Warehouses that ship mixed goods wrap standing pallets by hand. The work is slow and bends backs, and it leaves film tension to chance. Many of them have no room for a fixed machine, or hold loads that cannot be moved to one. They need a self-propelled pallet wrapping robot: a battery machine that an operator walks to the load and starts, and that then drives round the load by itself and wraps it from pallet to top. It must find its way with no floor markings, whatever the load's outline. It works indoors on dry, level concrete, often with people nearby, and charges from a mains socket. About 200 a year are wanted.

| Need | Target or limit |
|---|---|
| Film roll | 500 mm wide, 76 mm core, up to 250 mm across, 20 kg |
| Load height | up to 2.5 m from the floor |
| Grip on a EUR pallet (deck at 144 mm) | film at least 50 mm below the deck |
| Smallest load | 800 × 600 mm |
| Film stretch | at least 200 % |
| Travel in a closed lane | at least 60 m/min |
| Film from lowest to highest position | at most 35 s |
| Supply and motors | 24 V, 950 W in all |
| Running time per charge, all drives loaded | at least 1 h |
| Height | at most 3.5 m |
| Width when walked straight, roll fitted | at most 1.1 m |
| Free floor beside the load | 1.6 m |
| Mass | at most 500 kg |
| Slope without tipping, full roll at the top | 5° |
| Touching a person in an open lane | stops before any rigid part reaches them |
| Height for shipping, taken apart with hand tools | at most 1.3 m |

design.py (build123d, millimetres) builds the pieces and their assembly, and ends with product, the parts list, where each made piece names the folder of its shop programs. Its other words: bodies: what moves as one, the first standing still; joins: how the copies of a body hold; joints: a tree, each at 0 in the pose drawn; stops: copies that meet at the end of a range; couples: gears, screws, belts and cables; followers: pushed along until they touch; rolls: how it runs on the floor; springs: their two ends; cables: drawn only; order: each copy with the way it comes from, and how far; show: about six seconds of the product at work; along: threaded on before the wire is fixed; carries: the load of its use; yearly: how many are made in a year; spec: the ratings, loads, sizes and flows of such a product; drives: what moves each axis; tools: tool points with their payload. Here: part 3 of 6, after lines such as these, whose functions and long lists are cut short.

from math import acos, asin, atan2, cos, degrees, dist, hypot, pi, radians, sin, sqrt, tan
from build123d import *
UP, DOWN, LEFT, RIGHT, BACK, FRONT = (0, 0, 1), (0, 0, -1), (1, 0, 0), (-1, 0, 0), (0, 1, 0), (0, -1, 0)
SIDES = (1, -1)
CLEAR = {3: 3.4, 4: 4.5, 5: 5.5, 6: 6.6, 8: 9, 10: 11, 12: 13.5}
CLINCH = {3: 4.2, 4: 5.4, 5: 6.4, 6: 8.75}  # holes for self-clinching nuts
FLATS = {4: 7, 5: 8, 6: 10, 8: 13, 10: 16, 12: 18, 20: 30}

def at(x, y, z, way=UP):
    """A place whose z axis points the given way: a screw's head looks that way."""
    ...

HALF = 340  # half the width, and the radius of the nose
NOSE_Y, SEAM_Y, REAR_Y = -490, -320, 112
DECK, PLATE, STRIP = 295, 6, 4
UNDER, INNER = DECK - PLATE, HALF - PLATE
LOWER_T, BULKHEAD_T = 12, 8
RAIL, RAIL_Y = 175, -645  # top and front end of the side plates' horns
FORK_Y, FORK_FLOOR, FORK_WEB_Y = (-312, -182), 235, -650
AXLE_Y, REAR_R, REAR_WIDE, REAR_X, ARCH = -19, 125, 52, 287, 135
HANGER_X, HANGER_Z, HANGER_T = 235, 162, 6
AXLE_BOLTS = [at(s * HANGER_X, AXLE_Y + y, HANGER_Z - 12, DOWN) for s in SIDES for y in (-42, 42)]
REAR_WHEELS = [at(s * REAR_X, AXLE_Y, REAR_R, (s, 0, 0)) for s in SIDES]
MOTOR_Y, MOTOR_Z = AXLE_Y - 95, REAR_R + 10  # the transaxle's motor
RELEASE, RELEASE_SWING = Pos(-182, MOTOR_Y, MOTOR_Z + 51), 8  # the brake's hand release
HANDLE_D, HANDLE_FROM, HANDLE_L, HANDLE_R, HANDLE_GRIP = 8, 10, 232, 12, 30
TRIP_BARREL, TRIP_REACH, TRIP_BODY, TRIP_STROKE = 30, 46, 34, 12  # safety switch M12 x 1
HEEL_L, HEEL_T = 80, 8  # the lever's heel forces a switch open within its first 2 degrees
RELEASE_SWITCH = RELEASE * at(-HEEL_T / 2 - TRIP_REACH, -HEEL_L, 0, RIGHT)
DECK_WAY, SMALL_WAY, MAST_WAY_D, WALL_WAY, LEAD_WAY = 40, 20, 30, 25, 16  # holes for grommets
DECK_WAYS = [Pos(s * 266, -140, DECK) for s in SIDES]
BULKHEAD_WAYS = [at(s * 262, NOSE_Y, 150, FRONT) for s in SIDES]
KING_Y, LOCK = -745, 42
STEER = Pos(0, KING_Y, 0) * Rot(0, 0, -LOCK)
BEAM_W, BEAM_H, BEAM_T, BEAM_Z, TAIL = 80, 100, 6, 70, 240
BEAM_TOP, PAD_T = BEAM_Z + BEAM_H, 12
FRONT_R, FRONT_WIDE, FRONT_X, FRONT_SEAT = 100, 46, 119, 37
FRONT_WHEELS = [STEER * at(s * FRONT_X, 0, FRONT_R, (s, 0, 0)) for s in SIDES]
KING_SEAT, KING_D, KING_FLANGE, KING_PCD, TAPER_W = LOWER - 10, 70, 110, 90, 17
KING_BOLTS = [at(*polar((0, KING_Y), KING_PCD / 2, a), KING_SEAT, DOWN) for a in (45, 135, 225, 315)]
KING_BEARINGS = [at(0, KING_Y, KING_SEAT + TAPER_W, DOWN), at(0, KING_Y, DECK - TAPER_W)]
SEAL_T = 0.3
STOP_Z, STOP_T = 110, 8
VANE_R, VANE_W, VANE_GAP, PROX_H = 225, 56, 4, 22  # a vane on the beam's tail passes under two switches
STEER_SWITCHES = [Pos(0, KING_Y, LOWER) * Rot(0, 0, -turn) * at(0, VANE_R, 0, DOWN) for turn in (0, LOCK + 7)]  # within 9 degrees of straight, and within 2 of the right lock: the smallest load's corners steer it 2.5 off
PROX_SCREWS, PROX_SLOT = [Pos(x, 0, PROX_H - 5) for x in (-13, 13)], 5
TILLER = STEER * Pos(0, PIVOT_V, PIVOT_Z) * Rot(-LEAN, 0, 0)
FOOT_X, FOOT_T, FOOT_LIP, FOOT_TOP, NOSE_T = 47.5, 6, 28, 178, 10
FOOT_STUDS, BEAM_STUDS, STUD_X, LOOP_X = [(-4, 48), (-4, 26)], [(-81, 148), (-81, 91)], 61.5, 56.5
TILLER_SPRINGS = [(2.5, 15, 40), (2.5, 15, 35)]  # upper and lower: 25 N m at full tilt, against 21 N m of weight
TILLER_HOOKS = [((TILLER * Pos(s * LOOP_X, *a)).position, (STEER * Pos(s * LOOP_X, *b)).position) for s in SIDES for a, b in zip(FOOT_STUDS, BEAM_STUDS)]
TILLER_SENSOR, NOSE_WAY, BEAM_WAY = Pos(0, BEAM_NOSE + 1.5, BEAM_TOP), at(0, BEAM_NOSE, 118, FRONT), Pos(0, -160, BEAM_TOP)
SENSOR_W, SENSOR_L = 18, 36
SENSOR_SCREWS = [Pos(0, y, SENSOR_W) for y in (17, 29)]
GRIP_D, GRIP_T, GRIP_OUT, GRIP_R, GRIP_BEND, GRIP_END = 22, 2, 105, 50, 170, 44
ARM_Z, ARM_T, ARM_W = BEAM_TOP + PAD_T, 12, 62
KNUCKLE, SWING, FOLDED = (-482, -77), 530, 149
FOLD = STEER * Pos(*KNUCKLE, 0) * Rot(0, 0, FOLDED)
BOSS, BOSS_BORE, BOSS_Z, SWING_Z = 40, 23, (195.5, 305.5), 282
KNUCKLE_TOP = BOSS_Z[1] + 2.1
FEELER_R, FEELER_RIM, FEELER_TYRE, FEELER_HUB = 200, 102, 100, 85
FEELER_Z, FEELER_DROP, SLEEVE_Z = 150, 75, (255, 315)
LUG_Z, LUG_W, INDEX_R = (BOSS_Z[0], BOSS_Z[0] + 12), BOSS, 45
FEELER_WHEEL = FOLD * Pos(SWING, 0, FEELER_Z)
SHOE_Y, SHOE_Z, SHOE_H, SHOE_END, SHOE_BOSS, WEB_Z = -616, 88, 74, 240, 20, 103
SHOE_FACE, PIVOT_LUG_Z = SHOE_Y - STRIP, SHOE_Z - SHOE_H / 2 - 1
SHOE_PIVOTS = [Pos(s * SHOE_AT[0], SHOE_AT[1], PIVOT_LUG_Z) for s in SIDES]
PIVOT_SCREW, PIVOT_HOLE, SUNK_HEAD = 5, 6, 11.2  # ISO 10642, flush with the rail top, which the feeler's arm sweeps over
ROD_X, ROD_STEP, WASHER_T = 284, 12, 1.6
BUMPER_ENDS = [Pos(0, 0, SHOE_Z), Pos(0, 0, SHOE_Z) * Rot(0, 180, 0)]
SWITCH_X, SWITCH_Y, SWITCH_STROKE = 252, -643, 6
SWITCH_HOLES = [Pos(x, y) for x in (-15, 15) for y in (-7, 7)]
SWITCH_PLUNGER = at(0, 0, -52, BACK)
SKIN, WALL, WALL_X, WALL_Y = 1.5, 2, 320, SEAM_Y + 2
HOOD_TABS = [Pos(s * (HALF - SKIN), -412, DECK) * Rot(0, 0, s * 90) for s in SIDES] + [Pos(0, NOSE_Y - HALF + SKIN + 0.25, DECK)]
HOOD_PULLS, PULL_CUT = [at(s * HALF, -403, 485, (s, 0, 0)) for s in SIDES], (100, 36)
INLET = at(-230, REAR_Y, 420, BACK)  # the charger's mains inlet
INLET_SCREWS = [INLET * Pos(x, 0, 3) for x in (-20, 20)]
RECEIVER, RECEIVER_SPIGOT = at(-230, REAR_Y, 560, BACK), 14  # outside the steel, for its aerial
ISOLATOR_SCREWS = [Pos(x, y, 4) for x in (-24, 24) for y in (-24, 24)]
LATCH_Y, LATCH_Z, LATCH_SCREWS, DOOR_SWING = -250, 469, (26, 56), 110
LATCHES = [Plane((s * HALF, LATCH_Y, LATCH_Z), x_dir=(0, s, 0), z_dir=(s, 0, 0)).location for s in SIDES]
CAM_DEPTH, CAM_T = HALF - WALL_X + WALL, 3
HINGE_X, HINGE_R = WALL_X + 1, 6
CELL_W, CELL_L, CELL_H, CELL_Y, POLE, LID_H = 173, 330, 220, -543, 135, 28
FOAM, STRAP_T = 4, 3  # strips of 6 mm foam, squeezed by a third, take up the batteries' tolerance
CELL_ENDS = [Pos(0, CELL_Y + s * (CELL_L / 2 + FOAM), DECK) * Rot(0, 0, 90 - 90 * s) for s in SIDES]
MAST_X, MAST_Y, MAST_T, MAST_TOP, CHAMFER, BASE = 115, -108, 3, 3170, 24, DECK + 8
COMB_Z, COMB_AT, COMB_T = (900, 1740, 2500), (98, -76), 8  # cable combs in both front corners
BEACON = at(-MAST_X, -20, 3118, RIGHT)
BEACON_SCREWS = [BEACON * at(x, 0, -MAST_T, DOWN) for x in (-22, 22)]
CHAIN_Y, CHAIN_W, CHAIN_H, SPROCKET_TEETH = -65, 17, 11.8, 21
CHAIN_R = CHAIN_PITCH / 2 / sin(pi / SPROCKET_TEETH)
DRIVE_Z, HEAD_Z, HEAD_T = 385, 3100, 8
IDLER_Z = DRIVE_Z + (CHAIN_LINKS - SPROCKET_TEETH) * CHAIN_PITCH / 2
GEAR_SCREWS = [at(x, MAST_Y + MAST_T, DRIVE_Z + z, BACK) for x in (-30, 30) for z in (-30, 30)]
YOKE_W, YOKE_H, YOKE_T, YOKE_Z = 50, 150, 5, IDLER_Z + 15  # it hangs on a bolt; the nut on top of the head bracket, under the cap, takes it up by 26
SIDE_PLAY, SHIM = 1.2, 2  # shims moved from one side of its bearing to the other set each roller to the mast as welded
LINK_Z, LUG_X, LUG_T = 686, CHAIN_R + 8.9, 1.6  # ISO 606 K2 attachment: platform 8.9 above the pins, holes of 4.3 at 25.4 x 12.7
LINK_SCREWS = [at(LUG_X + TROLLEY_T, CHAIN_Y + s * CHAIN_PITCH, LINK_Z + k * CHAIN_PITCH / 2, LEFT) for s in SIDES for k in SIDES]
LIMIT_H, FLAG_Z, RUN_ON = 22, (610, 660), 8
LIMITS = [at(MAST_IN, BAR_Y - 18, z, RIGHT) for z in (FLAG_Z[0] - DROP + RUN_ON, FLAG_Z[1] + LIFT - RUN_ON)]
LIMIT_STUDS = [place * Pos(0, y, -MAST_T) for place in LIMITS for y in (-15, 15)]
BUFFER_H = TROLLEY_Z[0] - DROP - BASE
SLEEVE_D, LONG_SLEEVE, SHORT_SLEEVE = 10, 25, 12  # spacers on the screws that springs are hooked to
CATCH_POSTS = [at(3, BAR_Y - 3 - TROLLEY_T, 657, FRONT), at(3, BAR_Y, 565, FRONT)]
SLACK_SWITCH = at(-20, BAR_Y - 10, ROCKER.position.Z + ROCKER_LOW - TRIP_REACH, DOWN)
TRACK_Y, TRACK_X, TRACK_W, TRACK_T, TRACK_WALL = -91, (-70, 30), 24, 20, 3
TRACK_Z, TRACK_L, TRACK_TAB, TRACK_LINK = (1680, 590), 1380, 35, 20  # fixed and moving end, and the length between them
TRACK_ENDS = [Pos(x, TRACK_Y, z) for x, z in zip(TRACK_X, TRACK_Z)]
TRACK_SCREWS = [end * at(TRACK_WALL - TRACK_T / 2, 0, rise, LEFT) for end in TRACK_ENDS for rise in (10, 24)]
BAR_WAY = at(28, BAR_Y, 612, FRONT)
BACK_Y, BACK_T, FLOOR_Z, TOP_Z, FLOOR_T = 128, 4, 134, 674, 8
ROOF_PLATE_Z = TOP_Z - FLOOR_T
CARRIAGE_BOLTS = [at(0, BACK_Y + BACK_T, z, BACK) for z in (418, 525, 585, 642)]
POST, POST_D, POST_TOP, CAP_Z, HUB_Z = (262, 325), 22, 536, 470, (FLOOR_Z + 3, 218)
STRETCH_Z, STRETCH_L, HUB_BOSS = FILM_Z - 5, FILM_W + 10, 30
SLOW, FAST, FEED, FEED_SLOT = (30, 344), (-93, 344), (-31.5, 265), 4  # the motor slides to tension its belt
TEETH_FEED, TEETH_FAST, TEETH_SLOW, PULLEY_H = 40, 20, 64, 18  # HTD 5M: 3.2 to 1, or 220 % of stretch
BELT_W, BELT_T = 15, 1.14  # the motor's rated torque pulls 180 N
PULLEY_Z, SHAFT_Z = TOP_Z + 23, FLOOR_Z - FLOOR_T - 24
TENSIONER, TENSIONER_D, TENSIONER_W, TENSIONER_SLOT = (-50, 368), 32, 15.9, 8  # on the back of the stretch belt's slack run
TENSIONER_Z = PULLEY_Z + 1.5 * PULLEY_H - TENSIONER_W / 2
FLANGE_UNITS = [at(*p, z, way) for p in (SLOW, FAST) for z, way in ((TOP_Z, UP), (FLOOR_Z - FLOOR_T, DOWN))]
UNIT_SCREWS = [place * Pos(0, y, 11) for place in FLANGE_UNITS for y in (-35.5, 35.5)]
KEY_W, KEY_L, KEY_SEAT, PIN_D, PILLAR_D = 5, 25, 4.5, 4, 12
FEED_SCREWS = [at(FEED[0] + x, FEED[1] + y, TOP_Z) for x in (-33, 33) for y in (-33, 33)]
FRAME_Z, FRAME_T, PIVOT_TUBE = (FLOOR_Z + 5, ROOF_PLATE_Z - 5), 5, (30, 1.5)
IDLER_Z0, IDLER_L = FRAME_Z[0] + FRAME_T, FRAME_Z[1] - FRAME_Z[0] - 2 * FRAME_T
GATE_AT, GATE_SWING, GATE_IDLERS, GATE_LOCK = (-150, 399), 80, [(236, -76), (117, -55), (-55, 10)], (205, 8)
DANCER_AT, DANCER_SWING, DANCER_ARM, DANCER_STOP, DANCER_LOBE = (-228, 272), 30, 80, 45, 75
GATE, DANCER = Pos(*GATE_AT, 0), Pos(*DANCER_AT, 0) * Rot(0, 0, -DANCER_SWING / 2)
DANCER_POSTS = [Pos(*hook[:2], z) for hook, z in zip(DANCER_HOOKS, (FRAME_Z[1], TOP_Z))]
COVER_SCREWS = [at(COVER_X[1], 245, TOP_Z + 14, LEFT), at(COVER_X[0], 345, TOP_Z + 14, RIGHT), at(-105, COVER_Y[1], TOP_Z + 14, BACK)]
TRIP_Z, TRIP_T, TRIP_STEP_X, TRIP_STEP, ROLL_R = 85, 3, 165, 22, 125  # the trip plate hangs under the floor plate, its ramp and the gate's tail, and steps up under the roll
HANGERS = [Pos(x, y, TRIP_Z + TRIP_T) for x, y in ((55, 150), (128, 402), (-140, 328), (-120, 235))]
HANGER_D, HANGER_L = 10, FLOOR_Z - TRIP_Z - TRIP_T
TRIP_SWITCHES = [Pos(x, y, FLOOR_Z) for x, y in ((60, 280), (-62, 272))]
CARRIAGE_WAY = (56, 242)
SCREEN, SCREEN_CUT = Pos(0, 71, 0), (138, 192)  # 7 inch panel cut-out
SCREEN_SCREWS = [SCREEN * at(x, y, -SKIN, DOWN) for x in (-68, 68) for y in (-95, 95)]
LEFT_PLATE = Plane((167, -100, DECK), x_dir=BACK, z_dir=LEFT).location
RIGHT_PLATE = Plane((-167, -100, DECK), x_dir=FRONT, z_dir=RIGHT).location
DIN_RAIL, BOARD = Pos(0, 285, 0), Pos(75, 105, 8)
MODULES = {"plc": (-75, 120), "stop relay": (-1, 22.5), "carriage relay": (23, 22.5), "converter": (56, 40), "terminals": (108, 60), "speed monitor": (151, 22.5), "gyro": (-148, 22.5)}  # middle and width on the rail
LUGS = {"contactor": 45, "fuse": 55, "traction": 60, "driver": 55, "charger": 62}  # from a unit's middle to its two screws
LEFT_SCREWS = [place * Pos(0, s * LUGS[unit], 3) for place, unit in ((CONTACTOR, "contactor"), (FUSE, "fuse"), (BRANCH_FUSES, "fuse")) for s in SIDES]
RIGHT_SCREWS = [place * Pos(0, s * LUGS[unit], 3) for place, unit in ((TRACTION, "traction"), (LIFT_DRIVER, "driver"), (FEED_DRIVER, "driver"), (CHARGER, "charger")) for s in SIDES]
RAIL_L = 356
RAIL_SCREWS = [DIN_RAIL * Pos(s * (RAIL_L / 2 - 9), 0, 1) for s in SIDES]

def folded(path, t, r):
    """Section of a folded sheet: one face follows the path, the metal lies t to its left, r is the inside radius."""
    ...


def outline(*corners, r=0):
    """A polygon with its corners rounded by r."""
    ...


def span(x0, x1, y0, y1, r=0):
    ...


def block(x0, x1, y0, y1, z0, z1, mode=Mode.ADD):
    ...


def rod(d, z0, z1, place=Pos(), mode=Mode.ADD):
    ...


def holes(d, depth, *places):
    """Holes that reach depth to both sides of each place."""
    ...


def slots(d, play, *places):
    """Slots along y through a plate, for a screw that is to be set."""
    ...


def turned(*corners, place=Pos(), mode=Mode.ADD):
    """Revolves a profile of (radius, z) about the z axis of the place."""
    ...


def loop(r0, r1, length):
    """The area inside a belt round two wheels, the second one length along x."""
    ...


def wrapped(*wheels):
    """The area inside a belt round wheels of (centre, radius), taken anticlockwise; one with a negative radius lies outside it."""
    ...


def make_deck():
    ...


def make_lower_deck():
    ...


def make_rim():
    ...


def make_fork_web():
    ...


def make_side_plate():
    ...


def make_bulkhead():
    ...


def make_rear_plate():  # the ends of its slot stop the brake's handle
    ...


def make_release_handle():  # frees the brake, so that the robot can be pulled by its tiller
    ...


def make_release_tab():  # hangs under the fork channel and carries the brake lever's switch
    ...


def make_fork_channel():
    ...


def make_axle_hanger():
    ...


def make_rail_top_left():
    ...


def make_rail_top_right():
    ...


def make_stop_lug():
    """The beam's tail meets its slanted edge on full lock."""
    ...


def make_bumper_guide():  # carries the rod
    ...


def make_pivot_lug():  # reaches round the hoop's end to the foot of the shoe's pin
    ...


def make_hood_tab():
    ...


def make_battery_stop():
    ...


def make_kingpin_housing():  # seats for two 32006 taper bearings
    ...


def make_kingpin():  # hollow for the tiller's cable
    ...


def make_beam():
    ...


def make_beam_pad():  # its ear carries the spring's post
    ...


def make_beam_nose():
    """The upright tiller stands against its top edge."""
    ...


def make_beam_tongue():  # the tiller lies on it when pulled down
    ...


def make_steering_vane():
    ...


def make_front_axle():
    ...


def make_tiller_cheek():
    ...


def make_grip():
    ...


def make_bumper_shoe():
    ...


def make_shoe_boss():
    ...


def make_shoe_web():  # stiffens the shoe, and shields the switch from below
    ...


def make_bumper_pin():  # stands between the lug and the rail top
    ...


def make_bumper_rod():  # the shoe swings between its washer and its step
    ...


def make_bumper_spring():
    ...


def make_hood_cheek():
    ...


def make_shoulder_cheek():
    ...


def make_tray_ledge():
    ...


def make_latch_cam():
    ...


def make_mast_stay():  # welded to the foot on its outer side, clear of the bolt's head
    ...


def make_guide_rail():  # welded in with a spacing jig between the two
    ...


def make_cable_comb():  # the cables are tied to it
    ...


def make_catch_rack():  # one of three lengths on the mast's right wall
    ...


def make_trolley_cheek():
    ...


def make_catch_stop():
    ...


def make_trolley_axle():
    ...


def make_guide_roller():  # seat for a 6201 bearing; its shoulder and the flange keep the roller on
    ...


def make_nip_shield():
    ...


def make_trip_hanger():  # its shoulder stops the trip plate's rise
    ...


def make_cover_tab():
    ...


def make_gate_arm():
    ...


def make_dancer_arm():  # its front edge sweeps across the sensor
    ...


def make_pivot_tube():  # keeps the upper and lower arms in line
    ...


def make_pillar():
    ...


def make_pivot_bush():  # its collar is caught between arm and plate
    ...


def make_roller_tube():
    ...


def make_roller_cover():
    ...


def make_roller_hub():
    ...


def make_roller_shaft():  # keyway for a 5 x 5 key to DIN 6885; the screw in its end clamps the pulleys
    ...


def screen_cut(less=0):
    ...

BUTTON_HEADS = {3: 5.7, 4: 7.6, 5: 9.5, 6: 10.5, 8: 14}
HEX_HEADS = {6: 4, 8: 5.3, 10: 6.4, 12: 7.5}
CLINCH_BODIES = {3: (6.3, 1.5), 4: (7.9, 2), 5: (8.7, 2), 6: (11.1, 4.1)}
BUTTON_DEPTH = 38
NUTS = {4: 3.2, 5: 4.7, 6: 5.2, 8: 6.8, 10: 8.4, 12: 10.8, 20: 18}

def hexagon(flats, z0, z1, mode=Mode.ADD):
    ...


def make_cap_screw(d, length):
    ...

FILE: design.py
def make_button_screw(d, length):
    head, high = BUTTON_HEADS[d] / 2, 0.55 * d
    with BuildPart() as screw:
        turned((0, -length), (d / 2, -length), (d / 2, 0), (head, 0), (head, 0.15 * high), (0.8 * head, 0.6 * high), (0.42 * head, high), (0, high))
        hexagon(0.6 * d, 0.4 * high, high, Mode.SUBTRACT)
    return screw.part


def make_sunk_screw(d, length):
    with BuildPart() as screw:
        turned((0, -length), (d / 2, -length), (d / 2, (d - SUNK_HEAD) / 2), (SUNK_HEAD / 2, 0), (0, 0))
        hexagon(0.6 * d, -0.4 * d, 0, Mode.SUBTRACT)
    return screw.part


def make_hex_bolt(d, length):
    with BuildPart() as bolt:
        rod(d, -length, 0)
        hexagon(FLATS[d], 0, HEX_HEADS[d])
    return bolt.part


def make_set_screw(d, length):
    with BuildPart() as screw:
        rod(d, -length, 0)
        hexagon(d / 2, -d / 2, 0, Mode.SUBTRACT)
    return screw.part


def make_nut(d, high=None, collar=0, flats=None):
    with BuildPart() as nut:
        hexagon(flats or FLATS[d], 0, high or NUTS[d])
        if collar:
            rod(0.88 * FLATS[d], NUTS[d], NUTS[d] + collar)
        Hole(d / 2)
    return nut.part


def make_lock_nut(d):
    return make_nut(d, collar=1.8 if d == 4 else 0.3 * d)


def make_ring(bore, outside, high):
    """A washer, a standoff or one ring of a ball bearing."""
    with BuildPart() as ring:
        rod(outside, 0, high)
        Hole(bore / 2)
    return ring.part


def make_spacer(hub):
    """Lies between the inner rings of a wheel's two bearings."""
    return make_ring(20.2, 25, hub - 24)


def make_clinch_nut(d):
    shank, (body, high) = CLINCH[d], CLINCH_BODIES[d]
    with BuildPart() as nut:
        turned((d / 2, -0.9), (shank / 2, -0.9), (shank / 2, 0), (body / 2, 0), (body / 2, high), (d / 2, high))
    return nut.part


def make_pin(d, length):
    with BuildPart() as pin:
        rod(d, 0, length)
    return pin.part


def make_flanged_bush(bore, outside, length, collar, thick):
    with BuildPart() as bush:
        turned((bore / 2, -length), (outside / 2, -length), (outside / 2, 0), (collar / 2, 0), (collar / 2, thick), (bore / 2, thick))
    return bush.part


def make_taper_cone():  # 32006 X
    with BuildPart() as cone:
        turned((15, 0), (21, 0), (25.5, 13), (19, 14), (19, TAPER_W), (15, TAPER_W))
    return cone.part


def make_taper_cup():
    with BuildPart() as cup:
        turned((21.05, 0), (27.5, 0), (27.5, 13), (25.55, 13))
    return cup.part


def make_sealing_ring():  # clamped behind the cone; its lip runs on the cup's face and keeps the grease in
    with BuildPart() as ring:
        turned((15, TAPER_W), (22, TAPER_W), (26.4, 13.05), (26.9, 13.05), (22.2, TAPER_W + SEAL_T), (15, TAPER_W + SEAL_T))
    return ring.part


def make_key(wide, length):
    with BuildPart() as key:
        with BuildSketch(Plane.YZ):
            SlotOverall(length, wide, rotation=90)
        extrude(amount=wide)
    return key.part


def make_pull_spring(wire, outside, coils, length, post, leg=0):
    """A tension spring as fitted, from post to post, with a loop round each; the first may be on a straight leg."""
    mean, eye = (outside - wire) / 2, outside / 2 - wire - post / 2
    start, end = eye + mean + leg, length - eye - mean
    step = (end - start) / coils
    with BuildPart() as spring:
        turned((0, start), *[(r, start + (k + part) * step) for k in range(coils) for r, part in ((mean, 0), (outside / 2, 0.5))], (mean, end), (0, end))
        if leg:
            rod(0.98 * wire, start - leg, start)
        with Locations(at(0, 0, eye, BACK), at(0, 0, length - eye, BACK)):
            Torus(mean, wire / 2)
    return spring.part


def make_plunger_body(thread, d, stroke):
    with BuildPart() as body:
        rod(thread, -stroke, 0)
        hexagon(thread + 2, 0, 22)
        Hole(d / 2 + 0.03)
    return body.part


def make_plunger_pin(d, stroke):
    with BuildPart() as pin:
        turned((0, -2 * stroke), (d / 2 - 0.7, -2 * stroke), (d / 2, 1 - 2 * stroke), (d / 2, 22), (7, 22), (7, 32), (12, 35), (12, 39), (9, 41), (0, 41))
    return pin.part


def make_circlip():
    return make_ring(23.9, 30, 1.2)


# Bought: wheels and drives


def make_tyre(radius, rim, wide, shoulder):
    with BuildPart() as tyre:
        with BuildSketch(Plane.XZ) as section:
            add(span(rim, radius, 0, wide))
            fillet(section.vertices().group_by(Axis.X)[-1], shoulder)
        revolve(axis=Axis.Z)
    return tyre.part


def wheel_centre(rim, wide, boss, sunk, ribs, rib_w, first):
    """A die-cast centre: rim, boss, a web that lies sunk below the outer face, and ribs."""
    web = wide - sunk
    turned((0, 0), (boss, 0), (boss, web - 5), (rim - 6, web - 5), (rim - 5, 1), (rim, 1), (rim, wide - 1), (rim - 4, wide - 1), (rim - 6, web),
           (boss, web), (boss - 1, wide - 1), (0, wide - 1))
    with Locations(Pos(0, 0, wide / 2)), PolarLocations((rim + boss) / 2 - 2, ribs, first):
        Box(rim - boss, rib_w, wide - 8)


def make_rear_centre():
    with BuildPart() as centre:
        wheel_centre(90, REAR_WIDE, 31, sunk=14, ribs=6, rib_w=7, first=90)
        rod(46, 41, REAR_WIDE, mode=Mode.SUBTRACT)
        Hole(10.02)
        block(0, 12.8, -3, 3, 0, REAR_WIDE, Mode.SUBTRACT)
    return centre.part


def bearing_seats(length):
    """Seats for two 6004 bearings, with a shoulder between them."""
    Hole(18)
    rod(41.985, 0, 12, mode=Mode.SUBTRACT)
    rod(41.985, length - 12, length + 20, mode=Mode.SUBTRACT)


def make_front_centre():
    with BuildPart() as centre:
        wheel_centre(72, FRONT_WIDE, 28, sunk=13, ribs=8, rib_w=16, first=15)
        with Locations(Pos(0, 0, FRONT_WIDE - 4)), PolarLocations(47.5, 8, 15):
            Box(35, 9, 4, mode=Mode.SUBTRACT)  # each rib is a shallow channel
        bearing_seats(FRONT_SEAT)
    return centre.part


def make_feeler_rim():
    middle, edge = FEELER_HUB / 2, FEELER_HUB - 10
    with BuildPart() as rim:
        turned((0, 0), (24, 0), (24, middle - 2), (FEELER_RIM - 7, middle - 2), (FEELER_RIM - 3, 10), (FEELER_RIM, 10), (FEELER_RIM, edge), (FEELER_RIM - 3, edge),
               (FEELER_RIM - 7, middle + 2), (24, middle + 2), (24, FEELER_HUB), (0, FEELER_HUB))
        bearing_seats(FEELER_HUB)
    return rim.part


def make_transaxle():
    motor = at(0, MOTOR_Y - AXLE_Y, MOTOR_Z - REAR_R, LEFT)
    with BuildPart() as case:
        rod(50, -278, 278, at(0, 0, 0, LEFT))
        extrude(Plane.YZ * Rot(0, 0, 174) * loop(70, 54, hypot(95, 10)), 45, both=True)
        rod(100, -165, -45, motor)
        rod(82, -198, -165, motor)  # brake and speed sensor
        for s in SIDES:
            block(s * HANGER_X - 25, s * HANGER_X + 25, -56, 56, HANGER_Z - REAR_R - 12, HANGER_Z - REAR_R)
            block(s * HANGER_X - 25, s * HANGER_X + 25, -18, 18, 0, HANGER_Z - REAR_R)
            rod(25.1, 190, 278, at(0, 0, 0, (s, 0, 0)), Mode.SUBTRACT)
        holes(CLEAR[10], 15, *[Pos(0, -AXLE_Y, -REAR_R) * bolt for bolt in AXLE_BOLTS])
        holes(8.1, 22, Pos(0, -AXLE_Y, -REAR_R) * RELEASE)
    return case.part


def make_brake_lever():
    with BuildPart() as lever:
        turned((0, -22), (4, -22), (4, -9.9), (8, -9.9), (8, 7), (0, 7))
        block(-7, 7, 0, HANDLE_FROM + 15, -7, 7)
        block(-HEEL_T / 2, HEEL_T / 2, -HEEL_L - 8, 0, -7, 7)
        rod(HANDLE_D, HANDLE_FROM, HANDLE_FROM + 15, at(0, 0, 0, BACK), Mode.SUBTRACT)
    return lever.part


def make_half_shaft():
    with BuildPart() as shaft:
        turned((0, 190 - REAR_X), (12.5, 190 - REAR_X), (12.5, 0), (10, 0), (10, 40), (9.3, 40.7), (0, 40.7))
        with BuildSketch(Plane.YZ.offset(6.5)):
            with Locations((0, 20)):
                SlotOverall(32, 6, rotation=90)
        extrude(amount=6, mode=Mode.SUBTRACT)
        rod(8, 20, 41, mode=Mode.SUBTRACT)
    return shaft.part


def make_lift_gearmotor():  # size 050 worm reducer with its motor upright
    with BuildPart() as case:
        extrude(Plane.XZ * span(-60, 84, -60, 60, 12), 92)
        block(5, 95, -91, -1, 60, 80)
        rod(88, 80, 212, Pos(50, -46))
        rod(60, 212, 236, Pos(50, -46))  # encoder
        rod(25.1, 0, 80, at(0, 0, 0, FRONT), Mode.SUBTRACT)
        holes(8, 19, *[Pos(0, -MAST_Y, -DRIVE_Z) * screw for screw in GEAR_SCREWS])
    return case.part


def make_lift_shaft():
    with BuildPart() as shaft:
        rod(25, MAST_Y - 80 - CHAIN_Y, 9)
        block(0, 15.5, -4, 4, -30, 7)
    return shaft.part


def sprocket(bore):
    """ISO 08B-1 teeth between two shoulders on which the side plates lie."""
    with BuildSketch() as wheel:
        Circle(CHAIN_R + 3.5)
        with PolarLocations(CHAIN_R, SPROCKET_TEETH):
            Circle(4.5, mode=Mode.SUBTRACT)
    extrude(wheel.sketch, 3.6, both=True)
    rod(2 * CHAIN_R - CHAIN_H, -9, 9)
    Hole(bore / 2)


def make_lift_sprocket():
    with BuildPart() as wheel:
        rod(50, -32, 0)
        sprocket(25.03)
        block(0, 15.8, -4, 4, -32, 9, Mode.SUBTRACT)
        holes(8, 8, at(0, -19, -21, FRONT))
    return wheel.part


def make_idler_sprocket():
    with BuildPart() as wheel:
        sprocket(20.05)
    return wheel.part


def make_idler_core():
    with BuildPart() as core:
        rod(20, YOKE_T - YOKE_W / 2, YOKE_W / 2 - YOKE_T)
        Hole(6.05)
    return core.part


def make_lift_chain():
    reach = IDLER_Z - DRIVE_Z
    with BuildPart() as chain:
        extrude(loop(CHAIN_R + CHAIN_H / 2, CHAIN_R + CHAIN_H / 2, reach), CHAIN_W / 2, both=True)
        extrude(loop(CHAIN_R - CHAIN_H / 2, CHAIN_R - CHAIN_H / 2, reach), CHAIN_W, both=True, mode=Mode.SUBTRACT)
        extrude(loop(CHAIN_R + 4, CHAIN_R + 4, reach), 3.9, both=True, mode=Mode.SUBTRACT)
    return chain.part


def make_chain_link():
    with BuildPart() as link:
        block(LUG_X - LUG_T, LUG_X, CHAIN_Y - 20.8, CHAIN_Y + 20.8, LINK_Z - 11.6, LINK_Z + 11.6)
        block(CHAIN_R + CHAIN_H / 2 + 0.1, LUG_X, CHAIN_Y - 7.3, CHAIN_Y + 7.3, LINK_Z - 11.6, LINK_Z + 11.6)
        holes(4.3, 20, *LINK_SCREWS)
    return link.part

def make_energy_chain():
    with BuildPart() as link:
        with BuildSketch():
            Rectangle(TRACK_T, TRACK_W)
            Rectangle(TRACK_T - 2 * TRACK_WALL, TRACK_W - 2 * TRACK_WALL, mode=Mode.SUBTRACT)
        extrude(amount=-TRACK_LINK)
        block(-TRACK_T / 2, TRACK_WALL - TRACK_T / 2, -TRACK_W / 2, TRACK_W / 2, 0, TRACK_TAB)
        holes(CLEAR[4], 4, *[TRACK_ENDS[0].inverse() * screw for screw in TRACK_SCREWS[:2]])
    return link.part


def make_buffer():
    with BuildPart() as buffer:
        turned((0, -7), (3, -7), (3, 0), (10, 0), (10, 14), (7, BUFFER_H), (0, BUFFER_H))
    return buffer.part


def make_feed_motor():
    with BuildPart() as case:
        extrude(span(-40, 40, -40, 40, 4), -45)
        rod(76, -175, -45)
        rod(34, 0, 4)
        rod(15.1, -30, 4, mode=Mode.SUBTRACT)
        holes(6, 23, *[Pos(-FEED[0], -FEED[1], -ROOF_PLATE_Z) * screw for screw in FEED_SCREWS])
    return case.part


def make_feed_shaft():
    with BuildPart() as shaft:
        rod(14.98, ROOF_PLATE_Z - 30 - PULLEY_Z, PULLEY_H)
        block(0, 9.5, -2.5, 2.5, -4, PULLEY_H - 1)
    return shaft.part


def pulley_r(teeth):
    return teeth * 5 / (2 * pi) - 0.57  # HTD 5M tip radius


def make_pulley(teeth, hub=0, set_screw=False):
    tip = pulley_r(teeth)
    with BuildPart() as pulley:
        with BuildSketch():
            Circle(tip)
            with PolarLocations(tip - 0.5, teeth, 180 / teeth):
                Circle(1.55, mode=Mode.SUBTRACT)
        extrude(amount=PULLEY_H)
        rod(2 * tip + 5, 0, 1)
        rod(2 * tip + 5, PULLEY_H - 1, PULLEY_H)
        if hub:
            rod(30, -hub, 0)
        Hole(7.5)
        block(0, 9.8, -2.5, 2.5, -hub, PULLEY_H, Mode.SUBTRACT)
        if set_screw:  # it lies deep below the teeth
            rod(4, 0, tip + 1, at(0, 0, PULLEY_H / 2, RIGHT), Mode.SUBTRACT)
    return pulley.part


def make_belt(*wheels):
    with BuildPart() as belt:
        extrude(wrapped(*[(centre, r + BELT_T) for centre, r in wheels]), BELT_W / 2, both=True)
        extrude(wrapped(*wheels), BELT_W, both=True, mode=Mode.SUBTRACT)
    return belt.part


def make_unit_housing():  # KFL004
    with BuildPart() as housing:
        for turn in (90, -90):
            extrude(Rot(0, 0, turn) * loop(26, 9.5, 35.5), 11)
        rod(52, 0, 15)
        Hole(14.03)
        holes(10, 20, *[FLANGE_UNITS[0].inverse() * screw for screw in UNIT_SCREWS[:2]])
    return housing.part


def make_unit_ring():
    with BuildPart() as ring:
        rod(28, 1, 23)
        Hole(10)
        rod(5, 0, 15, at(0, 0, 19, LEFT), Mode.SUBTRACT)
    return ring.part


def make_idler_shaft():
    with BuildPart() as shaft:
        rod(12, 0, IDLER_L)
        holes(6, 15, Pos(), Pos(0, 0, IDLER_L))
    return shaft.part


def make_idler_shell():
    with BuildPart() as shell:
        turned((6.03, 1), (15, 1), (15, IDLER_L - 1), (6.03, IDLER_L - 1), (6.03, IDLER_L - 15), (13.5, IDLER_L - 15), (13.5, 15), (6.03, 15))
    return shell.part


# Bought: fittings


def make_hood_pull():
    x, y = PULL_CUT[0] / 2 - 0.1, PULL_CUT[1] / 2 - 0.1
    with BuildPart() as pull:
        extrude(span(-55, 55, -24, 24, 3), 3)
        chamfer(pull.edges().group_by(Axis.Z)[-1], 1.5)
        block(-x, x, -y, y, -18, 0)
        for s in SIDES:  # barbs behind the sheet
            extrude(Plane.YZ * outline((s * y, -SKIN), (s * (y + 0.6), -SKIN), (s * y, -6)), 12, both=True)
        block(1.2 - x, x - 1.2, 1.2 - y, y - 1.2, -16.8, 0, Mode.SUBTRACT)
        block(3 - x, x - 3, 1.2 - y, y - 10, 0, 3, Mode.SUBTRACT)
    return pull.part


def make_latch_body():
    with BuildPart() as body:
        with BuildSketch():
            with Locations((0, 28)):
                SlotOverall(88, 28, rotation=90)
        extrude(amount=6)
        chamfer(body.edges().group_by(Axis.Z)[-1], 2)
        rod(18, 2 - CAM_DEPTH, 0)
        Hole(6.05)
        holes(4, 5, *[Pos(0, y) for y in LATCH_SCREWS])
    return body.part


def make_latch_lever():
    with BuildPart() as lever:
        with BuildSketch(Plane.XY.offset(6.1)):
            with Locations((0, 28)):
                SlotOverall(74, 17, rotation=90)
        extrude(amount=4)
        fillet(lever.edges().group_by(Axis.Z)[-1], 2)
        rod(12, -CAM_DEPTH, 6.1)
        block(-4, 4, -4, 4, -CAM_DEPTH - CAM_T, -CAM_DEPTH)
        holes(5, 12, Pos(0, 0, -CAM_DEPTH - CAM_T))
    return lever.part


def weld_edge(z0, z1):
    """The corner that gives a weld-on hinge its drop shape."""
    reach = HINGE_R / sqrt(2)
    extrude(Plane.XY.offset(z0) * outline((reach, -reach), (2 * reach, 0), (reach, reach)), z1 - z0)


def make_hinge_pin():
    with BuildPart() as half:
        turned((0, -30), (3, -30), (HINGE_R, -26), (HINGE_R, 0), (3, 0), (3, 20), (0, 20))
        weld_edge(-26, 0)
    return half.part


def make_hinge_socket():
    with BuildPart() as half:
        turned((3.05, 0.05), (HINGE_R, 0.05), (HINGE_R, 26), (3, 30), (0, 30), (0, 21), (3.05, 21))
        weld_edge(0.05, 26)
    return half.part


def make_grommet(hole, t):
    r, lip = hole / 2, hole / 2 + (2.5 if hole > LEAD_WAY else 0.7)  # the smallest is pushed in from one side, past a low lip
    with BuildPart() as grommet:
        turned((r - 2, -t - 2), (lip - 1, -t - 2), (lip, -t), (r, -t), (r, 0), (r + 2.5, 0), (r + 1.5, 2), (r - 2, 2))
    return grommet.part


def make_grip_plug():
    bore = GRIP_D / 2 - GRIP_T + 0.02
    with BuildPart() as plug:
        turned((bore - 2, -11), (bore - 1, -11), (bore, -10), (bore, 0), (GRIP_D / 2, 0), (GRIP_D / 2, 3), (bore, 5), (0, 5), (0, 2), (bore - 2, 2))
    return plug.part


def make_earth_lug():
    with BuildPart() as lug:
        rod(8, 0, 0.8)
        block(-2, 2, 0, 9, 0, 0.8)
        block(-2, 2, 9, 18, 0, 4)
        Hole(2.15)
    return lug.part


def make_inlet():  # IEC 60320 C14
    with BuildPart() as inlet:
        extrude(span(-25, 25, -11.5, 11.5, 6), 3)
        extrude(span(-13.5, 13.5, -9.5, 9.5, 3), -22)
        extrude(Pos(0, 0, 3) * outline((-12, -8), (12, -8), (12, 3), (7, 8), (-7, 8), (-12, 3)), -17, mode=Mode.SUBTRACT)
        with Locations((-7, -2, -8), (7, -2, -8), (0, 2, -8)):
            Box(2, 4, 12)
        holes(CLEAR[3], 5, *[INLET.inverse() * screw for screw in INLET_SCREWS])
    return inlet.part


# Bought: electrics


def make_battery():
    with BuildPart() as battery:
        extrude(span(1.5 - CELL_W / 2, CELL_W / 2 - 1.5, 1.5 - CELL_L / 2, CELL_L / 2 - 1.5, 6), CELL_H)
        for z in (0, CELL_H - LID_H):  # foot and lid
            extrude(Plane.XY.offset(z) * span(-CELL_W / 2, CELL_W / 2, -CELL_L / 2, CELL_L / 2, 7), LID_H)
        chamfer(battery.edges().group_by(Axis.Z)[-1], 3)
        for s in SIDES:
            rod(22, CELL_H, CELL_H + 14, Pos(45, s * POLE))  # M8 terminal under its boot
    return battery.part


def make_strap_pad():
    with BuildPart() as pad:
        extrude(Plane.XZ * folded([(-CELL_W, -LID_H), (-CELL_W, 0), (CELL_W, 0), (CELL_W, -LID_H)], FOAM, 1), 20, both=True)
    return pad.part


def make_stop_pad():
    with BuildPart() as pad:
        extrude(Plane.XZ * span(-120, 120, 0, 20), FOAM)
    return pad.part


def make_isolator_plate():
    with BuildPart() as plate:
        extrude(span(-32, 32, -32, 32, 4), 8)
        turned((24, 8), (28, 8), (27, 24), (24, 24))
        Hole(3.05)
        with Locations(*[screw * Pos(0, 0, 4) for screw in ISOLATOR_SCREWS]):
            CounterBoreHole(CLEAR[4] / 2, 4, 4)
        with Locations(Pos(0, 0, 16)), PolarLocations(26, 3, 235, 75):
            Box(8, 5, 9, mode=Mode.SUBTRACT)  # padlock slots
    return plate.part


def make_isolator_knob():
    with BuildPart() as knob:
        turned((0, -20), (3, -20), (3, 8.1), (23.5, 8.1), (23.5, 20), (0, 20))
        extrude(Plane.YZ * outline((-22, 20), (22, 20), (20, 40), (-16, 34)), 6, both=True)
    return knob.part


def make_isolator_switch():
    with BuildPart() as switch:
        block(-30, 30, -30, 30, -WALL - 55, -WALL)
        Hole(3.05, 22)
        holes(4, 20, *ISOLATOR_SCREWS)
    return switch.part


def make_bumper_switch():
    with BuildPart() as switch:
        extrude(span(-20, 20, -12, 12, 3), -60)
        rod(8.1, -4 - SWITCH_STROKE - 1, 12, SWITCH_PLUNGER, Mode.SUBTRACT)
        holes(4, 10, *SWITCH_HOLES)
    return switch.part


def make_switch_plunger():
    """The shoe drives it in, and so forces both channels of the stop loop open."""
    tip = SHOE_FACE - SWITCH_Y
    with BuildPart() as plunger:
        turned((0, -4), (4, -4), (4, tip - 1), (3, tip), (0, tip))
    return plunger.part


def make_barrel_sensor(reach):
    """M12 x 1 sensor with its lock nut on z = 0."""
    with BuildPart() as sensor:
        rod(12, -reach, 34)
        hexagon(17, 0, 4)
    return sensor.part


def make_tiller_sensor():  # its face looks at the upright stem
    with BuildPart() as sensor:
        block(-SENSOR_W / 2, SENSOR_W / 2, 0, SENSOR_L, 0, SENSOR_W)
        holes(CLEAR[3], SENSOR_W, *SENSOR_SCREWS)
    return sensor.part


def make_steering_switch():  # its face looks down at the vane, and its slots set the angle at which it switches
    with BuildPart() as switch:
        extrude(span(-20, 20, -13, 13, 3), PROX_H)
        for wide, rise in ((CLEAR[4], -8), (8, 10)):
            slots(wide, PROX_SLOT, *[screw * Pos(0, 0, rise) * Rot(0, 0, 90) for screw in PROX_SCREWS])
    return switch.part


def make_gate_magnet():
    with BuildPart() as magnet:
        rod(12, -FRAME_T, 0)
        hexagon(14, 0, 8)
    return magnet.part


def make_trip_switch():  # M12 x 1, with its lock nut on z = 0
    with BuildPart() as switch:
        rod(12, -TRIP_BARREL, 0)
        hexagon(17, 0, 4)
        rod(16, 4, TRIP_BODY)
        rod(6.1, -TRIP_BARREL, 0, mode=Mode.SUBTRACT)
    return switch.part


def make_trip_plunger():
    with BuildPart() as plunger:
        turned((0, -TRIP_REACH), (2, -TRIP_REACH), (3, 1 - TRIP_REACH), (3, -TRIP_STROKE - 1), (0, -TRIP_STROKE - 1))
    return plunger.part


def make_limit_switch():
    with BuildPart() as switch:
        extrude(span(-15, 15, -22, 22, 3), LIMIT_H)
        holes(CLEAR[4], 30, *[LIMITS[0].inverse() * screw for screw in LIMIT_STUDS[:2]])
    return switch.part


def make_beacon_base():
    with BuildPart() as base:
        rod(66, 0, 22)
        rod(60, 22, 30)  # M60 x 1.5 for the lens
        holes(4, 13, *[BEACON.inverse() * screw for screw in BEACON_SCREWS])
    return base.part


def make_beacon_lens():
    with BuildPart() as lens:
        turned((30, 22), (34, 22), (32, 74), (28, 82), (18, 86), (0, 87), (0, 84), (17, 83), (26, 80), (29.5, 73), (30, 30))
    return lens.part


def make_screen():
    with BuildPart() as screen:
        extrude(SCREEN * span(-75, 75, -102, 102, 4), 7)
        chamfer(screen.edges().group_by(Axis.Z)[-1], 1.5)
        extrude(Pos(0, 0, 6) * SCREEN * span(-44, 44, -77, 77), 1, mode=Mode.SUBTRACT)
        extrude(screen_cut(1), -32)
        holes(3, 6.5, *SCREEN_SCREWS)
    return screen.part


def make_button(thread, bezel, *head):
    """A panel device: contact housing, threaded barrel, bezel, and a head of (radius, z) points."""
    with BuildPart() as button:
        turned((0, -BUTTON_DEPTH), (thread / 2 - 1, -BUTTON_DEPTH), (thread / 2 - 1, -22), (thread / 2, -22), (thread / 2, 0), (bezel / 2, 0), *head)
    return button.part


def make_mushroom():
    with BuildPart() as head:
        turned((0, 13), (11, 13), (11, 16), (18, 16), (18, 22), (14, 26), (0, 28))
    return head.part


def make_key_switch():
    with BuildPart() as switch:
        add(make_button(16, 20, (9, 5), (0, 5)))
        extrude(Plane.YZ * outline((-4, 5), (4, 5), (8, 11), (6, 18), (-6, 18), (-8, 11)), 1, both=True)
    return switch.part


def make_spare_keys():
    """Two keys on a ring, hung on the stop button by a cable tie."""
    with BuildPart() as keys:
        extrude(Rot(0, 0, -90) * loop(16.5, 6, 92), 3)
        extrude(Rot(0, 0, -90) * loop(15, 4.5, 92), 3, mode=Mode.SUBTRACT)
        turned((11, 0.8), (13, 0.8), (13, 2.2), (11, 2.2), place=Pos(0, -109))
        for turn in (-12, 14):
            place = Pos(0, -120, 0.5) * Rot(0, 0, turn)
            rod(18, 0, 2, place * Pos(0, -7))
            extrude(place * span(-3, 3, -40, -10), 2)
    return keys.part


def make_din_rail():  # TS 35 x 7.5 to IEC 60715
    with BuildPart() as rail:
        half = [(12.5, 1), (12.5, 7.5), (17.5, 7.5), (17.5, 6.5), (13.5, 6.5), (13.5, 0)]
        extrude(Plane.YZ * outline(*half, *[(-y, z) for y, z in half[::-1]]), RAIL_L / 2, both=True)
        holes(CLEAR[4], 3, *[DIN_RAIL.inverse() * screw for screw in RAIL_SCREWS])
    return rail.part


def make_module(wide, high, deep):
    """A unit that clips on the 35 mm rail."""
    with BuildPart() as module:
        half = [(17.6, 7.5), (17.6, 6.5), (17, 6.5), (17.6, 3), (high / 2, 3), (high / 2, 0.7 * deep), (high / 4, 0.7 * deep), (high / 4, deep)]
        extrude(Plane.YZ * outline(*half, *[(-y, z) for y, z in half[::-1]]), wide / 2, both=True)
    return module.part


def make_lugged_unit(wide, lug, deep, fins=0):
    """A boxed unit on a base with two screw holes."""
    with BuildPart() as unit:
        extrude(span(-wide / 2, wide / 2, -lug - 6, lug + 6, 3), 3)
        block(-wide / 2, wide / 2, 7 - lug, lug - 7, 3, deep)
        if fins:
            with Locations((0, 0, deep)), GridLocations(wide / fins, 0, fins - 1, 1):
                Box(wide / fins / 2, 2 * lug, 16, mode=Mode.SUBTRACT)
        holes(CLEAR[4], 5, *[Pos(0, s * lug) for s in SIDES])
    return unit.part


def make_fence_receiver():  # its cable spigot lines the hole in the wall
    with BuildPart() as receiver:
        add(make_lugged_unit(60, 47, 30))
        rod(SMALL_WAY - 1, -RECEIVER_SPIGOT, 0)
    return receiver.part


# Places that follow from the sizes


def behind(place, grip):
    """The far face of what a screw at this place clamps."""
    return place * at(0, 0, -grip, DOWN)


HERE = Pos()
FLIP = [Pos(), Rot(0, 180, 0)]
BEARINGS = [wheel * Pos(0, 0, z) for wheel, wide in (*[(w, FRONT_SEAT) for w in FRONT_WHEELS], (FEELER_WHEEL, FEELER_HUB)) for z in (0, wide - 12)]
AXLE_ENDS = [wheel * Pos(0, 0, FRONT_SEAT) for wheel in FRONT_WHEELS] + [behind(FEELER_WHEEL, 0)]
SHAFT_ENDS = [wheel * Pos(0, 0, 41) for wheel in REAR_WHEELS] + [FOLD * Pos(0, 0, KNUCKLE_TOP), FOLD * Pos(SWING, 0, SLEEVE_Z[1] + FEELER_DROP), Pos(*POST, POST_TOP)]
STUDS = [frame * at(s * STUD_X, *stud, (s, 0, 0)) for frame, studs in ((TILLER, FOOT_STUDS), (STEER, BEAM_STUDS)) for s in SIDES for stud in studs]
PLUNGERS = [FOLD * Pos(0, INDEX_R, LUG_Z[1]), GATE * Pos(*GATE_LOCK, IDLER_Z0)]
ROD_PLACES = [at(s * ROD_X, SHOE_Y, SHOE_Z, FRONT) for s in SIDES]
SHOE_BUSHES = [pivot * at(0, 0, z, way) for pivot in SHOE_PIVOTS for z, way in ((1, DOWN), (1 + SHOE_H, UP))]
COMBS = [Pos(0, 0, z) * turn for turn in FLIP for z in COMB_Z]
SPRING_POSTS = [(DANCER_POSTS[0], LONG_SLEEVE), (CATCH_POSTS[1], LONG_SLEEVE), (DANCER_POSTS[1], SHORT_SLEEVE), (CATCH_POSTS[0], SHORT_SLEEVE)]
POST_HEADS = [place * Pos(0, 0, sleeve + WASHER_T) for place, sleeve in SPRING_POSTS]
PULLEY_ENDS = [Pos(*p, PULLEY_Z + 2 * PULLEY_H) for p in (SLOW, FAST)] + [Pos(*TENSIONER, TENSIONER_Z + TENSIONER_W)]
HANGER_SCREWS = [hanger * end for end in (at(0, 0, -TRIP_T, DOWN), Pos(0, 0, HANGER_L + 1.2)) for hanger in HANGERS]
SAFETY_PLUNGERS = [*TRIP_SWITCHES, SLACK_SWITCH, RELEASE_SWITCH]
CAMS = [latch * Pos(0, 0, -CAM_DEPTH) * Rot(0, 0, 90 + 90 * s) for latch, s in zip(LATCHES, SIDES)]
CHAIN_PLANE = at(0, CHAIN_Y, DRIVE_Z, BACK)
IDLER_PLANE = at(0, CHAIN_Y, IDLER_Z, BACK)
ROLLER_HUBS = [at(*p, z, way) for p in (SLOW, FAST) for z, way in ((STRETCH_Z, DOWN), (STRETCH_Z + STRETCH_L, UP))]
PIVOTS = [(p, z, way) for p in (GATE_AT, DANCER_AT) for z, way in ((0, DOWN), (1, UP))]
PULLEYS = [Pos(*FEED, PULLEY_Z), Pos(*FAST, PULLEY_Z), Pos(*FAST, PULLEY_Z + PULLEY_H), Pos(*SLOW, PULLEY_Z + PULLEY_H)]
COVER_TABS = [screw * Pos(0, 0, -SKIN) * Rot(0, 0, turn) for screw, turn in zip(COVER_SCREWS, (180, 0, 0))]
YOKE_TOP = YOKE_Z + YOKE_H / 2
ARM_LEVELS = [Pos(0, 0, z) for z in (FRAME_Z[0], FRAME_Z[1] - FRAME_T)]
HEIGHT_SCREW = FOLD * at(SWING + BOSS / 2, 0, SWING_Z, LEFT)
PLATES = [LEFT_PLATE, RIGHT_PLATE]
PLATE_NUTS = [plate * at(screw.position.X, screw.position.Y, -WALL, DOWN) for plate, screws in zip(PLATES, (LEFT_SCREWS + RAIL_SCREWS, RIGHT_SCREWS)) for screw in screws]

if __name__ == "__main__":
    side_plate, hanger, stop_lug, guide, hood_tab, battery_stop = make_side_plate(), make_axle_hanger(), make_stop_lug(), make_bumper_guide(), make_hood_tab(), make_battery_stop()
    half_shaft, wheel_key, rear_centre, rear_tyre = make_half_shaft(), make_key(6, 32), make_rear_centre(), make_tyre(REAR_R, 90, REAR_WIDE, 9)
    front_centre, front_tyre, cone, cup = make_front_centre(), make_tyre(FRONT_R, 72, FRONT_WIDE, 11), make_taper_cone(), make_taper_cup()
    inner_6004, outer_6004, inner_6201, outer_6201 = make_ring(20, 27, 12), make_ring(27.6, 42, 12), make_ring(12, 18.4, 10), make_ring(19, 32, 10)
    axle_washer, end_washer, washer_6, lock_washer = make_ring(8.4, 24, 2), make_ring(8.4, 30, 2), make_ring(6.4, 12, WASHER_T), make_ring(8.7, 13.5, 2.5)
    grip, tiller_bush, knuckle_bush = make_grip(), make_flanged_bush(12.03, 14.04, 7, 20, 0.9), make_flanged_bush(20.03, BOSS_BORE + 0.05, 20, 30, 1.5)
    upper_spring, lower_spring = [make_pull_spring(*size, (b - a).length, 6) for size, (a, b) in zip(TILLER_SPRINGS, TILLER_HOOKS)]
    tiller_cheek, tiller_button = make_tiller_cheek(), make_button(16, 19, (9.5, 2), (7, 3), (7, 5), (0, 5))
    steering_switch, shoe, bumper_rod, bumper_spring = make_steering_switch(), make_bumper_shoe(), make_bumper_rod(), make_bumper_spring()
    shoe_boss, shoe_web, bumper_pin, pivot_lug, grip_plug, sealing_ring = make_shoe_boss(), make_shoe_web(), make_bumper_pin(), make_pivot_lug(), make_grip_plug(), make_sealing_ring()
    rack, catch_stop, trip_switch, trip_plunger, trip_hanger, nip_shield = make_catch_rack(), make_catch_stop(), make_trip_switch(), make_trip_plunger(), make_trip_hanger(), make_nip_shield()
    long_sleeve, short_sleeve, track_end = make_ring(6.4, SLEEVE_D, LONG_SLEEVE), make_ring(6.4, SLEEVE_D, SHORT_SLEEVE), make_energy_chain()
    shim, hanger_washer, pulley_washer = make_ring(12.1, 18, SHIM), make_ring(5.3, 15, 1.2), make_ring(5.3, 20, 1.2)
    safety_relay, fuse_holder = make_module(MODULES["stop relay"][1], 99, 110), make_lugged_unit(36, LUGS["fuse"], 40)
    bumper_switch, switch_plunger, hood_cheek, hood_pull, shoulder_cheek = make_bumper_switch(), make_switch_plunger(), make_hood_cheek(), make_hood_pull(), make_shoulder_cheek()
    grommet, deck_grommet, plate_grommet, mast_grommet = [make_grommet(*size) for size in ((WALL_WAY, WALL), (DECK_WAY, PLATE), (SMALL_WAY, FLOOR_T), (MAST_WAY_D, MAST_T))]
    hinge_pin, hinge_socket, latch_body, latch_lever, latch_cam = make_hinge_pin(), make_hinge_socket(), make_latch_body(), make_latch_lever(), make_latch_cam()
    battery, stay, guide_rail, buffer, limit_switch = make_battery(), make_mast_stay(), make_guide_rail(), make_buffer(), make_limit_switch()
    trolley_cheek, trolley_axle, guide_roller, cover_tab, pillar, pivot_bush = make_trolley_cheek(), make_trolley_axle(), make_guide_roller(), make_cover_tab(), make_pillar(), make_pivot_bush()
    roller_tube, roller_cover, roller_hub, roller_shaft, key = make_roller_tube(), make_roller_cover(), make_roller_hub(), make_roller_shaft(), make_key(KEY_W, KEY_L)
    unit_housing, unit_ring, idler_shaft, idler_shell, feed_pulley = make_unit_housing(), make_unit_ring(), make_idler_shaft(), make_idler_shell(), make_pulley(TEETH_FEED, set_screw=True)
    driver, button_nut, comb, comb_grommet = make_lugged_unit(70, LUGS["driver"], 42, 7), make_nut(22, 4, flats=26), make_cable_comb(), make_grommet(SMALL_WAY, COMB_T)
    gate_arm, dancer_arm, pivot_tube, tray_ledge, stop_pad = make_gate_arm(), make_dancer_arm(), make_pivot_tube(), make_tray_ledge(), make_stop_pad()
    panel_grommet, front_spacer, star_washer, earth_lug = make_grommet(DECK_WAY, WALL), make_spacer(FRONT_SEAT), make_ring(4.3, 8, 0.5), make_earth_lug()
    cap = {size: make_cap_screw(*size) for size in ((3, 6), (3, 8), (3, 25), (4, 8), (4, 16), (4, 25), (6, 12), (6, 20), (6, 30), (6, 35), (8, 8), (8, 12), (8, 16), (8, 45), (10, 30), (12, 25))}
    button = {size: make_button_screw(*size) for size in ((4, 6), (4, 8), (4, 12), (5, 8), (5, 10), (5, 20), (6, 8), (6, 12), (6, 16), (8, 16), (8, 20))}
    bolt = {size: make_hex_bolt(*size) for size in ((6, 10), (8, 20), (10, 30), (12, 65), (12, 80))}
    lock_nut = {d: make_lock_nut(d) for d in (4, 5, 6, 10, 12, 20)}
    weld_nut = {d: make_nut(d, d - 2, flats=d + 7) for d in (10, 12)}
    thin_nut = {d: make_nut(d, d / 2) for d in (6, 8, 12)}
    clinch = {d: make_clinch_nut(d) for d in CLINCH}
    nut_4, standoff, stud, long_stud, cross_pin = make_nut(4), make_ring(3, 4.2, 10), make_pin(4, 10), make_pin(4, 30), make_pin(PIN_D + 0.04, HUB_BOSS)
    pivot_screw = make_sunk_screw(PIVOT_SCREW, 16)
    pulley_screw, collar_screw, push_button = make_set_screw(4, 5), make_set_screw(5, 4), make_button(22, 29, (14.5, 8), (11.5, 9), (11.5, 12), (0, 13))

    assembly = Compound(children=[
        HERE * make_deck(),  # Deck-1
        HERE * make_lower_deck(),  # Lower deck-1
        Pos(0, NOSE_Y) * make_rim(),  # Rim-1
        Pos(0, FORK_WEB_Y) * make_fork_web(),  # Fork web-1
        *[Pos(x, 0) * side_plate for x in (INNER, -HALF)],  # Side plate
        Pos(0, NOSE_Y + BULKHEAD_T) * make_bulkhead(),  # Bulkhead-1
        Pos(0, REAR_Y) * make_rear_plate(),  # Rear plate-1
        HERE * make_fork_channel(),  # Fork channel-1
        *[Pos(s * HANGER_X, AXLE_Y) * hanger for s in SIDES],  # Axle hanger
        Pos(0, 0, RAIL - STRIP) * make_rail_top_left(),  # Rail top left-1
        Pos(0, 0, RAIL - STRIP) * make_rail_top_right(),  # Rail top right-1
        *[Pos(0, 0, STOP_Z + STOP_T / 2) * turn * stop_lug for turn in FLIP],  # Stop lug
        *[place * guide for place in BUMPER_ENDS],  # Bumper guide
        *[Pos(0, 0, PIVOT_LUG_Z - PLATE / 2) * turn * pivot_lug for turn in FLIP],  # Pivot lug
        *[place * hood_tab for place in HOOD_TABS],  # Hood tab
        *[place * battery_stop for place in CELL_ENDS],  # Battery stop
        *[place * stop_pad for place in CELL_ENDS],  # Stop pad
        *[place * deck_grommet for place in DECK_WAYS],  # Deck grommet
        *[place * plate_grommet for place in (*BULKHEAD_WAYS, BAR_WAY, Pos(*CARRIAGE_WAY, TOP_Z))],  # Plate grommet

        Pos(0, AXLE_Y, REAR_R) * make_transaxle(),  # Transaxle-1
        *[place * half_shaft for place in REAR_WHEELS],  # Half shaft
        RELEASE * make_brake_lever(),  # Brake lever-1
        RELEASE * make_release_handle(),  # Release handle-1
        RELEASE_SWITCH * make_release_tab(),  # Release tab-1
        *[place * bolt[10, 30] for place in AXLE_BOLTS],  # Axle bolt
        *[behind(place, 12 + HANGER_T) * weld_nut[10] for place in AXLE_BOLTS],  # Axle nut
        *[place * rear_centre for place in REAR_WHEELS],  # Rear wheel
        *[place * rear_tyre for place in REAR_WHEELS],  # Rear tyre
        *[place * Pos(6.5, 0, 20) * wheel_key for place in REAR_WHEELS],  # Wheel key
        *[place * end_washer for place in SHAFT_ENDS],  # End washer
        *[place * lock_washer for place in [end * Pos(0, 0, 2) for end in SHAFT_ENDS[:4]] + CARRIAGE_BOLTS],  # Lock washer
        *[place * Pos(0, 0, 4.5) * cap[8, 16] for place in SHAFT_ENDS[:4]],  # End screw

        Pos(0, KING_Y, KING_SEAT) * make_kingpin_housing(),  # Kingpin housing-1
        *[place * bolt[8, 20] for place in KING_BOLTS],  # Housing bolt
        *[place * cup for place in KING_BEARINGS],  # Taper cup
        *[place * cone for place in KING_BEARINGS],  # Taper cone
        *[place * sealing_ring for place in KING_BEARINGS],  # Sealing ring
        STEER * Pos(0, 0, ARM_Z) * make_kingpin(),  # Kingpin-1
        STEER * Pos(0, 0, BEAM_TOP - 10) * make_ring(10, 11.96, 168),  # Kingpin liner-1
        STEER * NOSE_WAY * make_grommet(LEAD_WAY, NOSE_T),  # Nose grommet-1
        STEER * BEAM_WAY * make_grommet(LEAD_WAY, BEAM_T),  # Beam grommet-1
        STEER * Pos(0, 0, DECK + SEAL_T) * make_ring(21, 37, 3),  # Kingpin washer-1
        STEER * Pos(0, 0, DECK + SEAL_T + 3) * lock_nut[20],  # Kingpin nut-1
        STEER * make_beam(),  # Beam-1
        STEER * make_beam_pad(),  # Beam pad-1
        STEER * make_beam_nose(),  # Beam nose-1
        STEER * make_beam_tongue(),  # Beam tongue-1
        STEER * Pos(0, VANE_R) * make_steering_vane(),  # Steering vane-1
        *[place * steering_switch for place in STEER_SWITCHES],  # Steering switch
        *[place * screw * cap[4, 25] for place in STEER_SWITCHES for screw in PROX_SCREWS],  # Steering switch screw
        STEER * at(0, 0, FRONT_R, LEFT) * make_front_axle(),  # Front axle-1
        *[place * front_centre for place in FRONT_WHEELS],  # Front wheel
        *[place * front_tyre for place in FRONT_WHEELS],  # Front tyre
        *[place * inner_6004 for place in BEARINGS],  # Wheel bearing inner
        *[place * outer_6004 for place in BEARINGS],  # Wheel bearing outer
        *[place * Pos(0, 0, 12) * front_spacer for place in FRONT_WHEELS],  # Wheel spacer
        *[place * axle_washer for place in AXLE_ENDS],  # Axle washer
        *[place * Pos(0, 0, 2) * cap[8, 16] for place in AXLE_ENDS],  # Axle screw
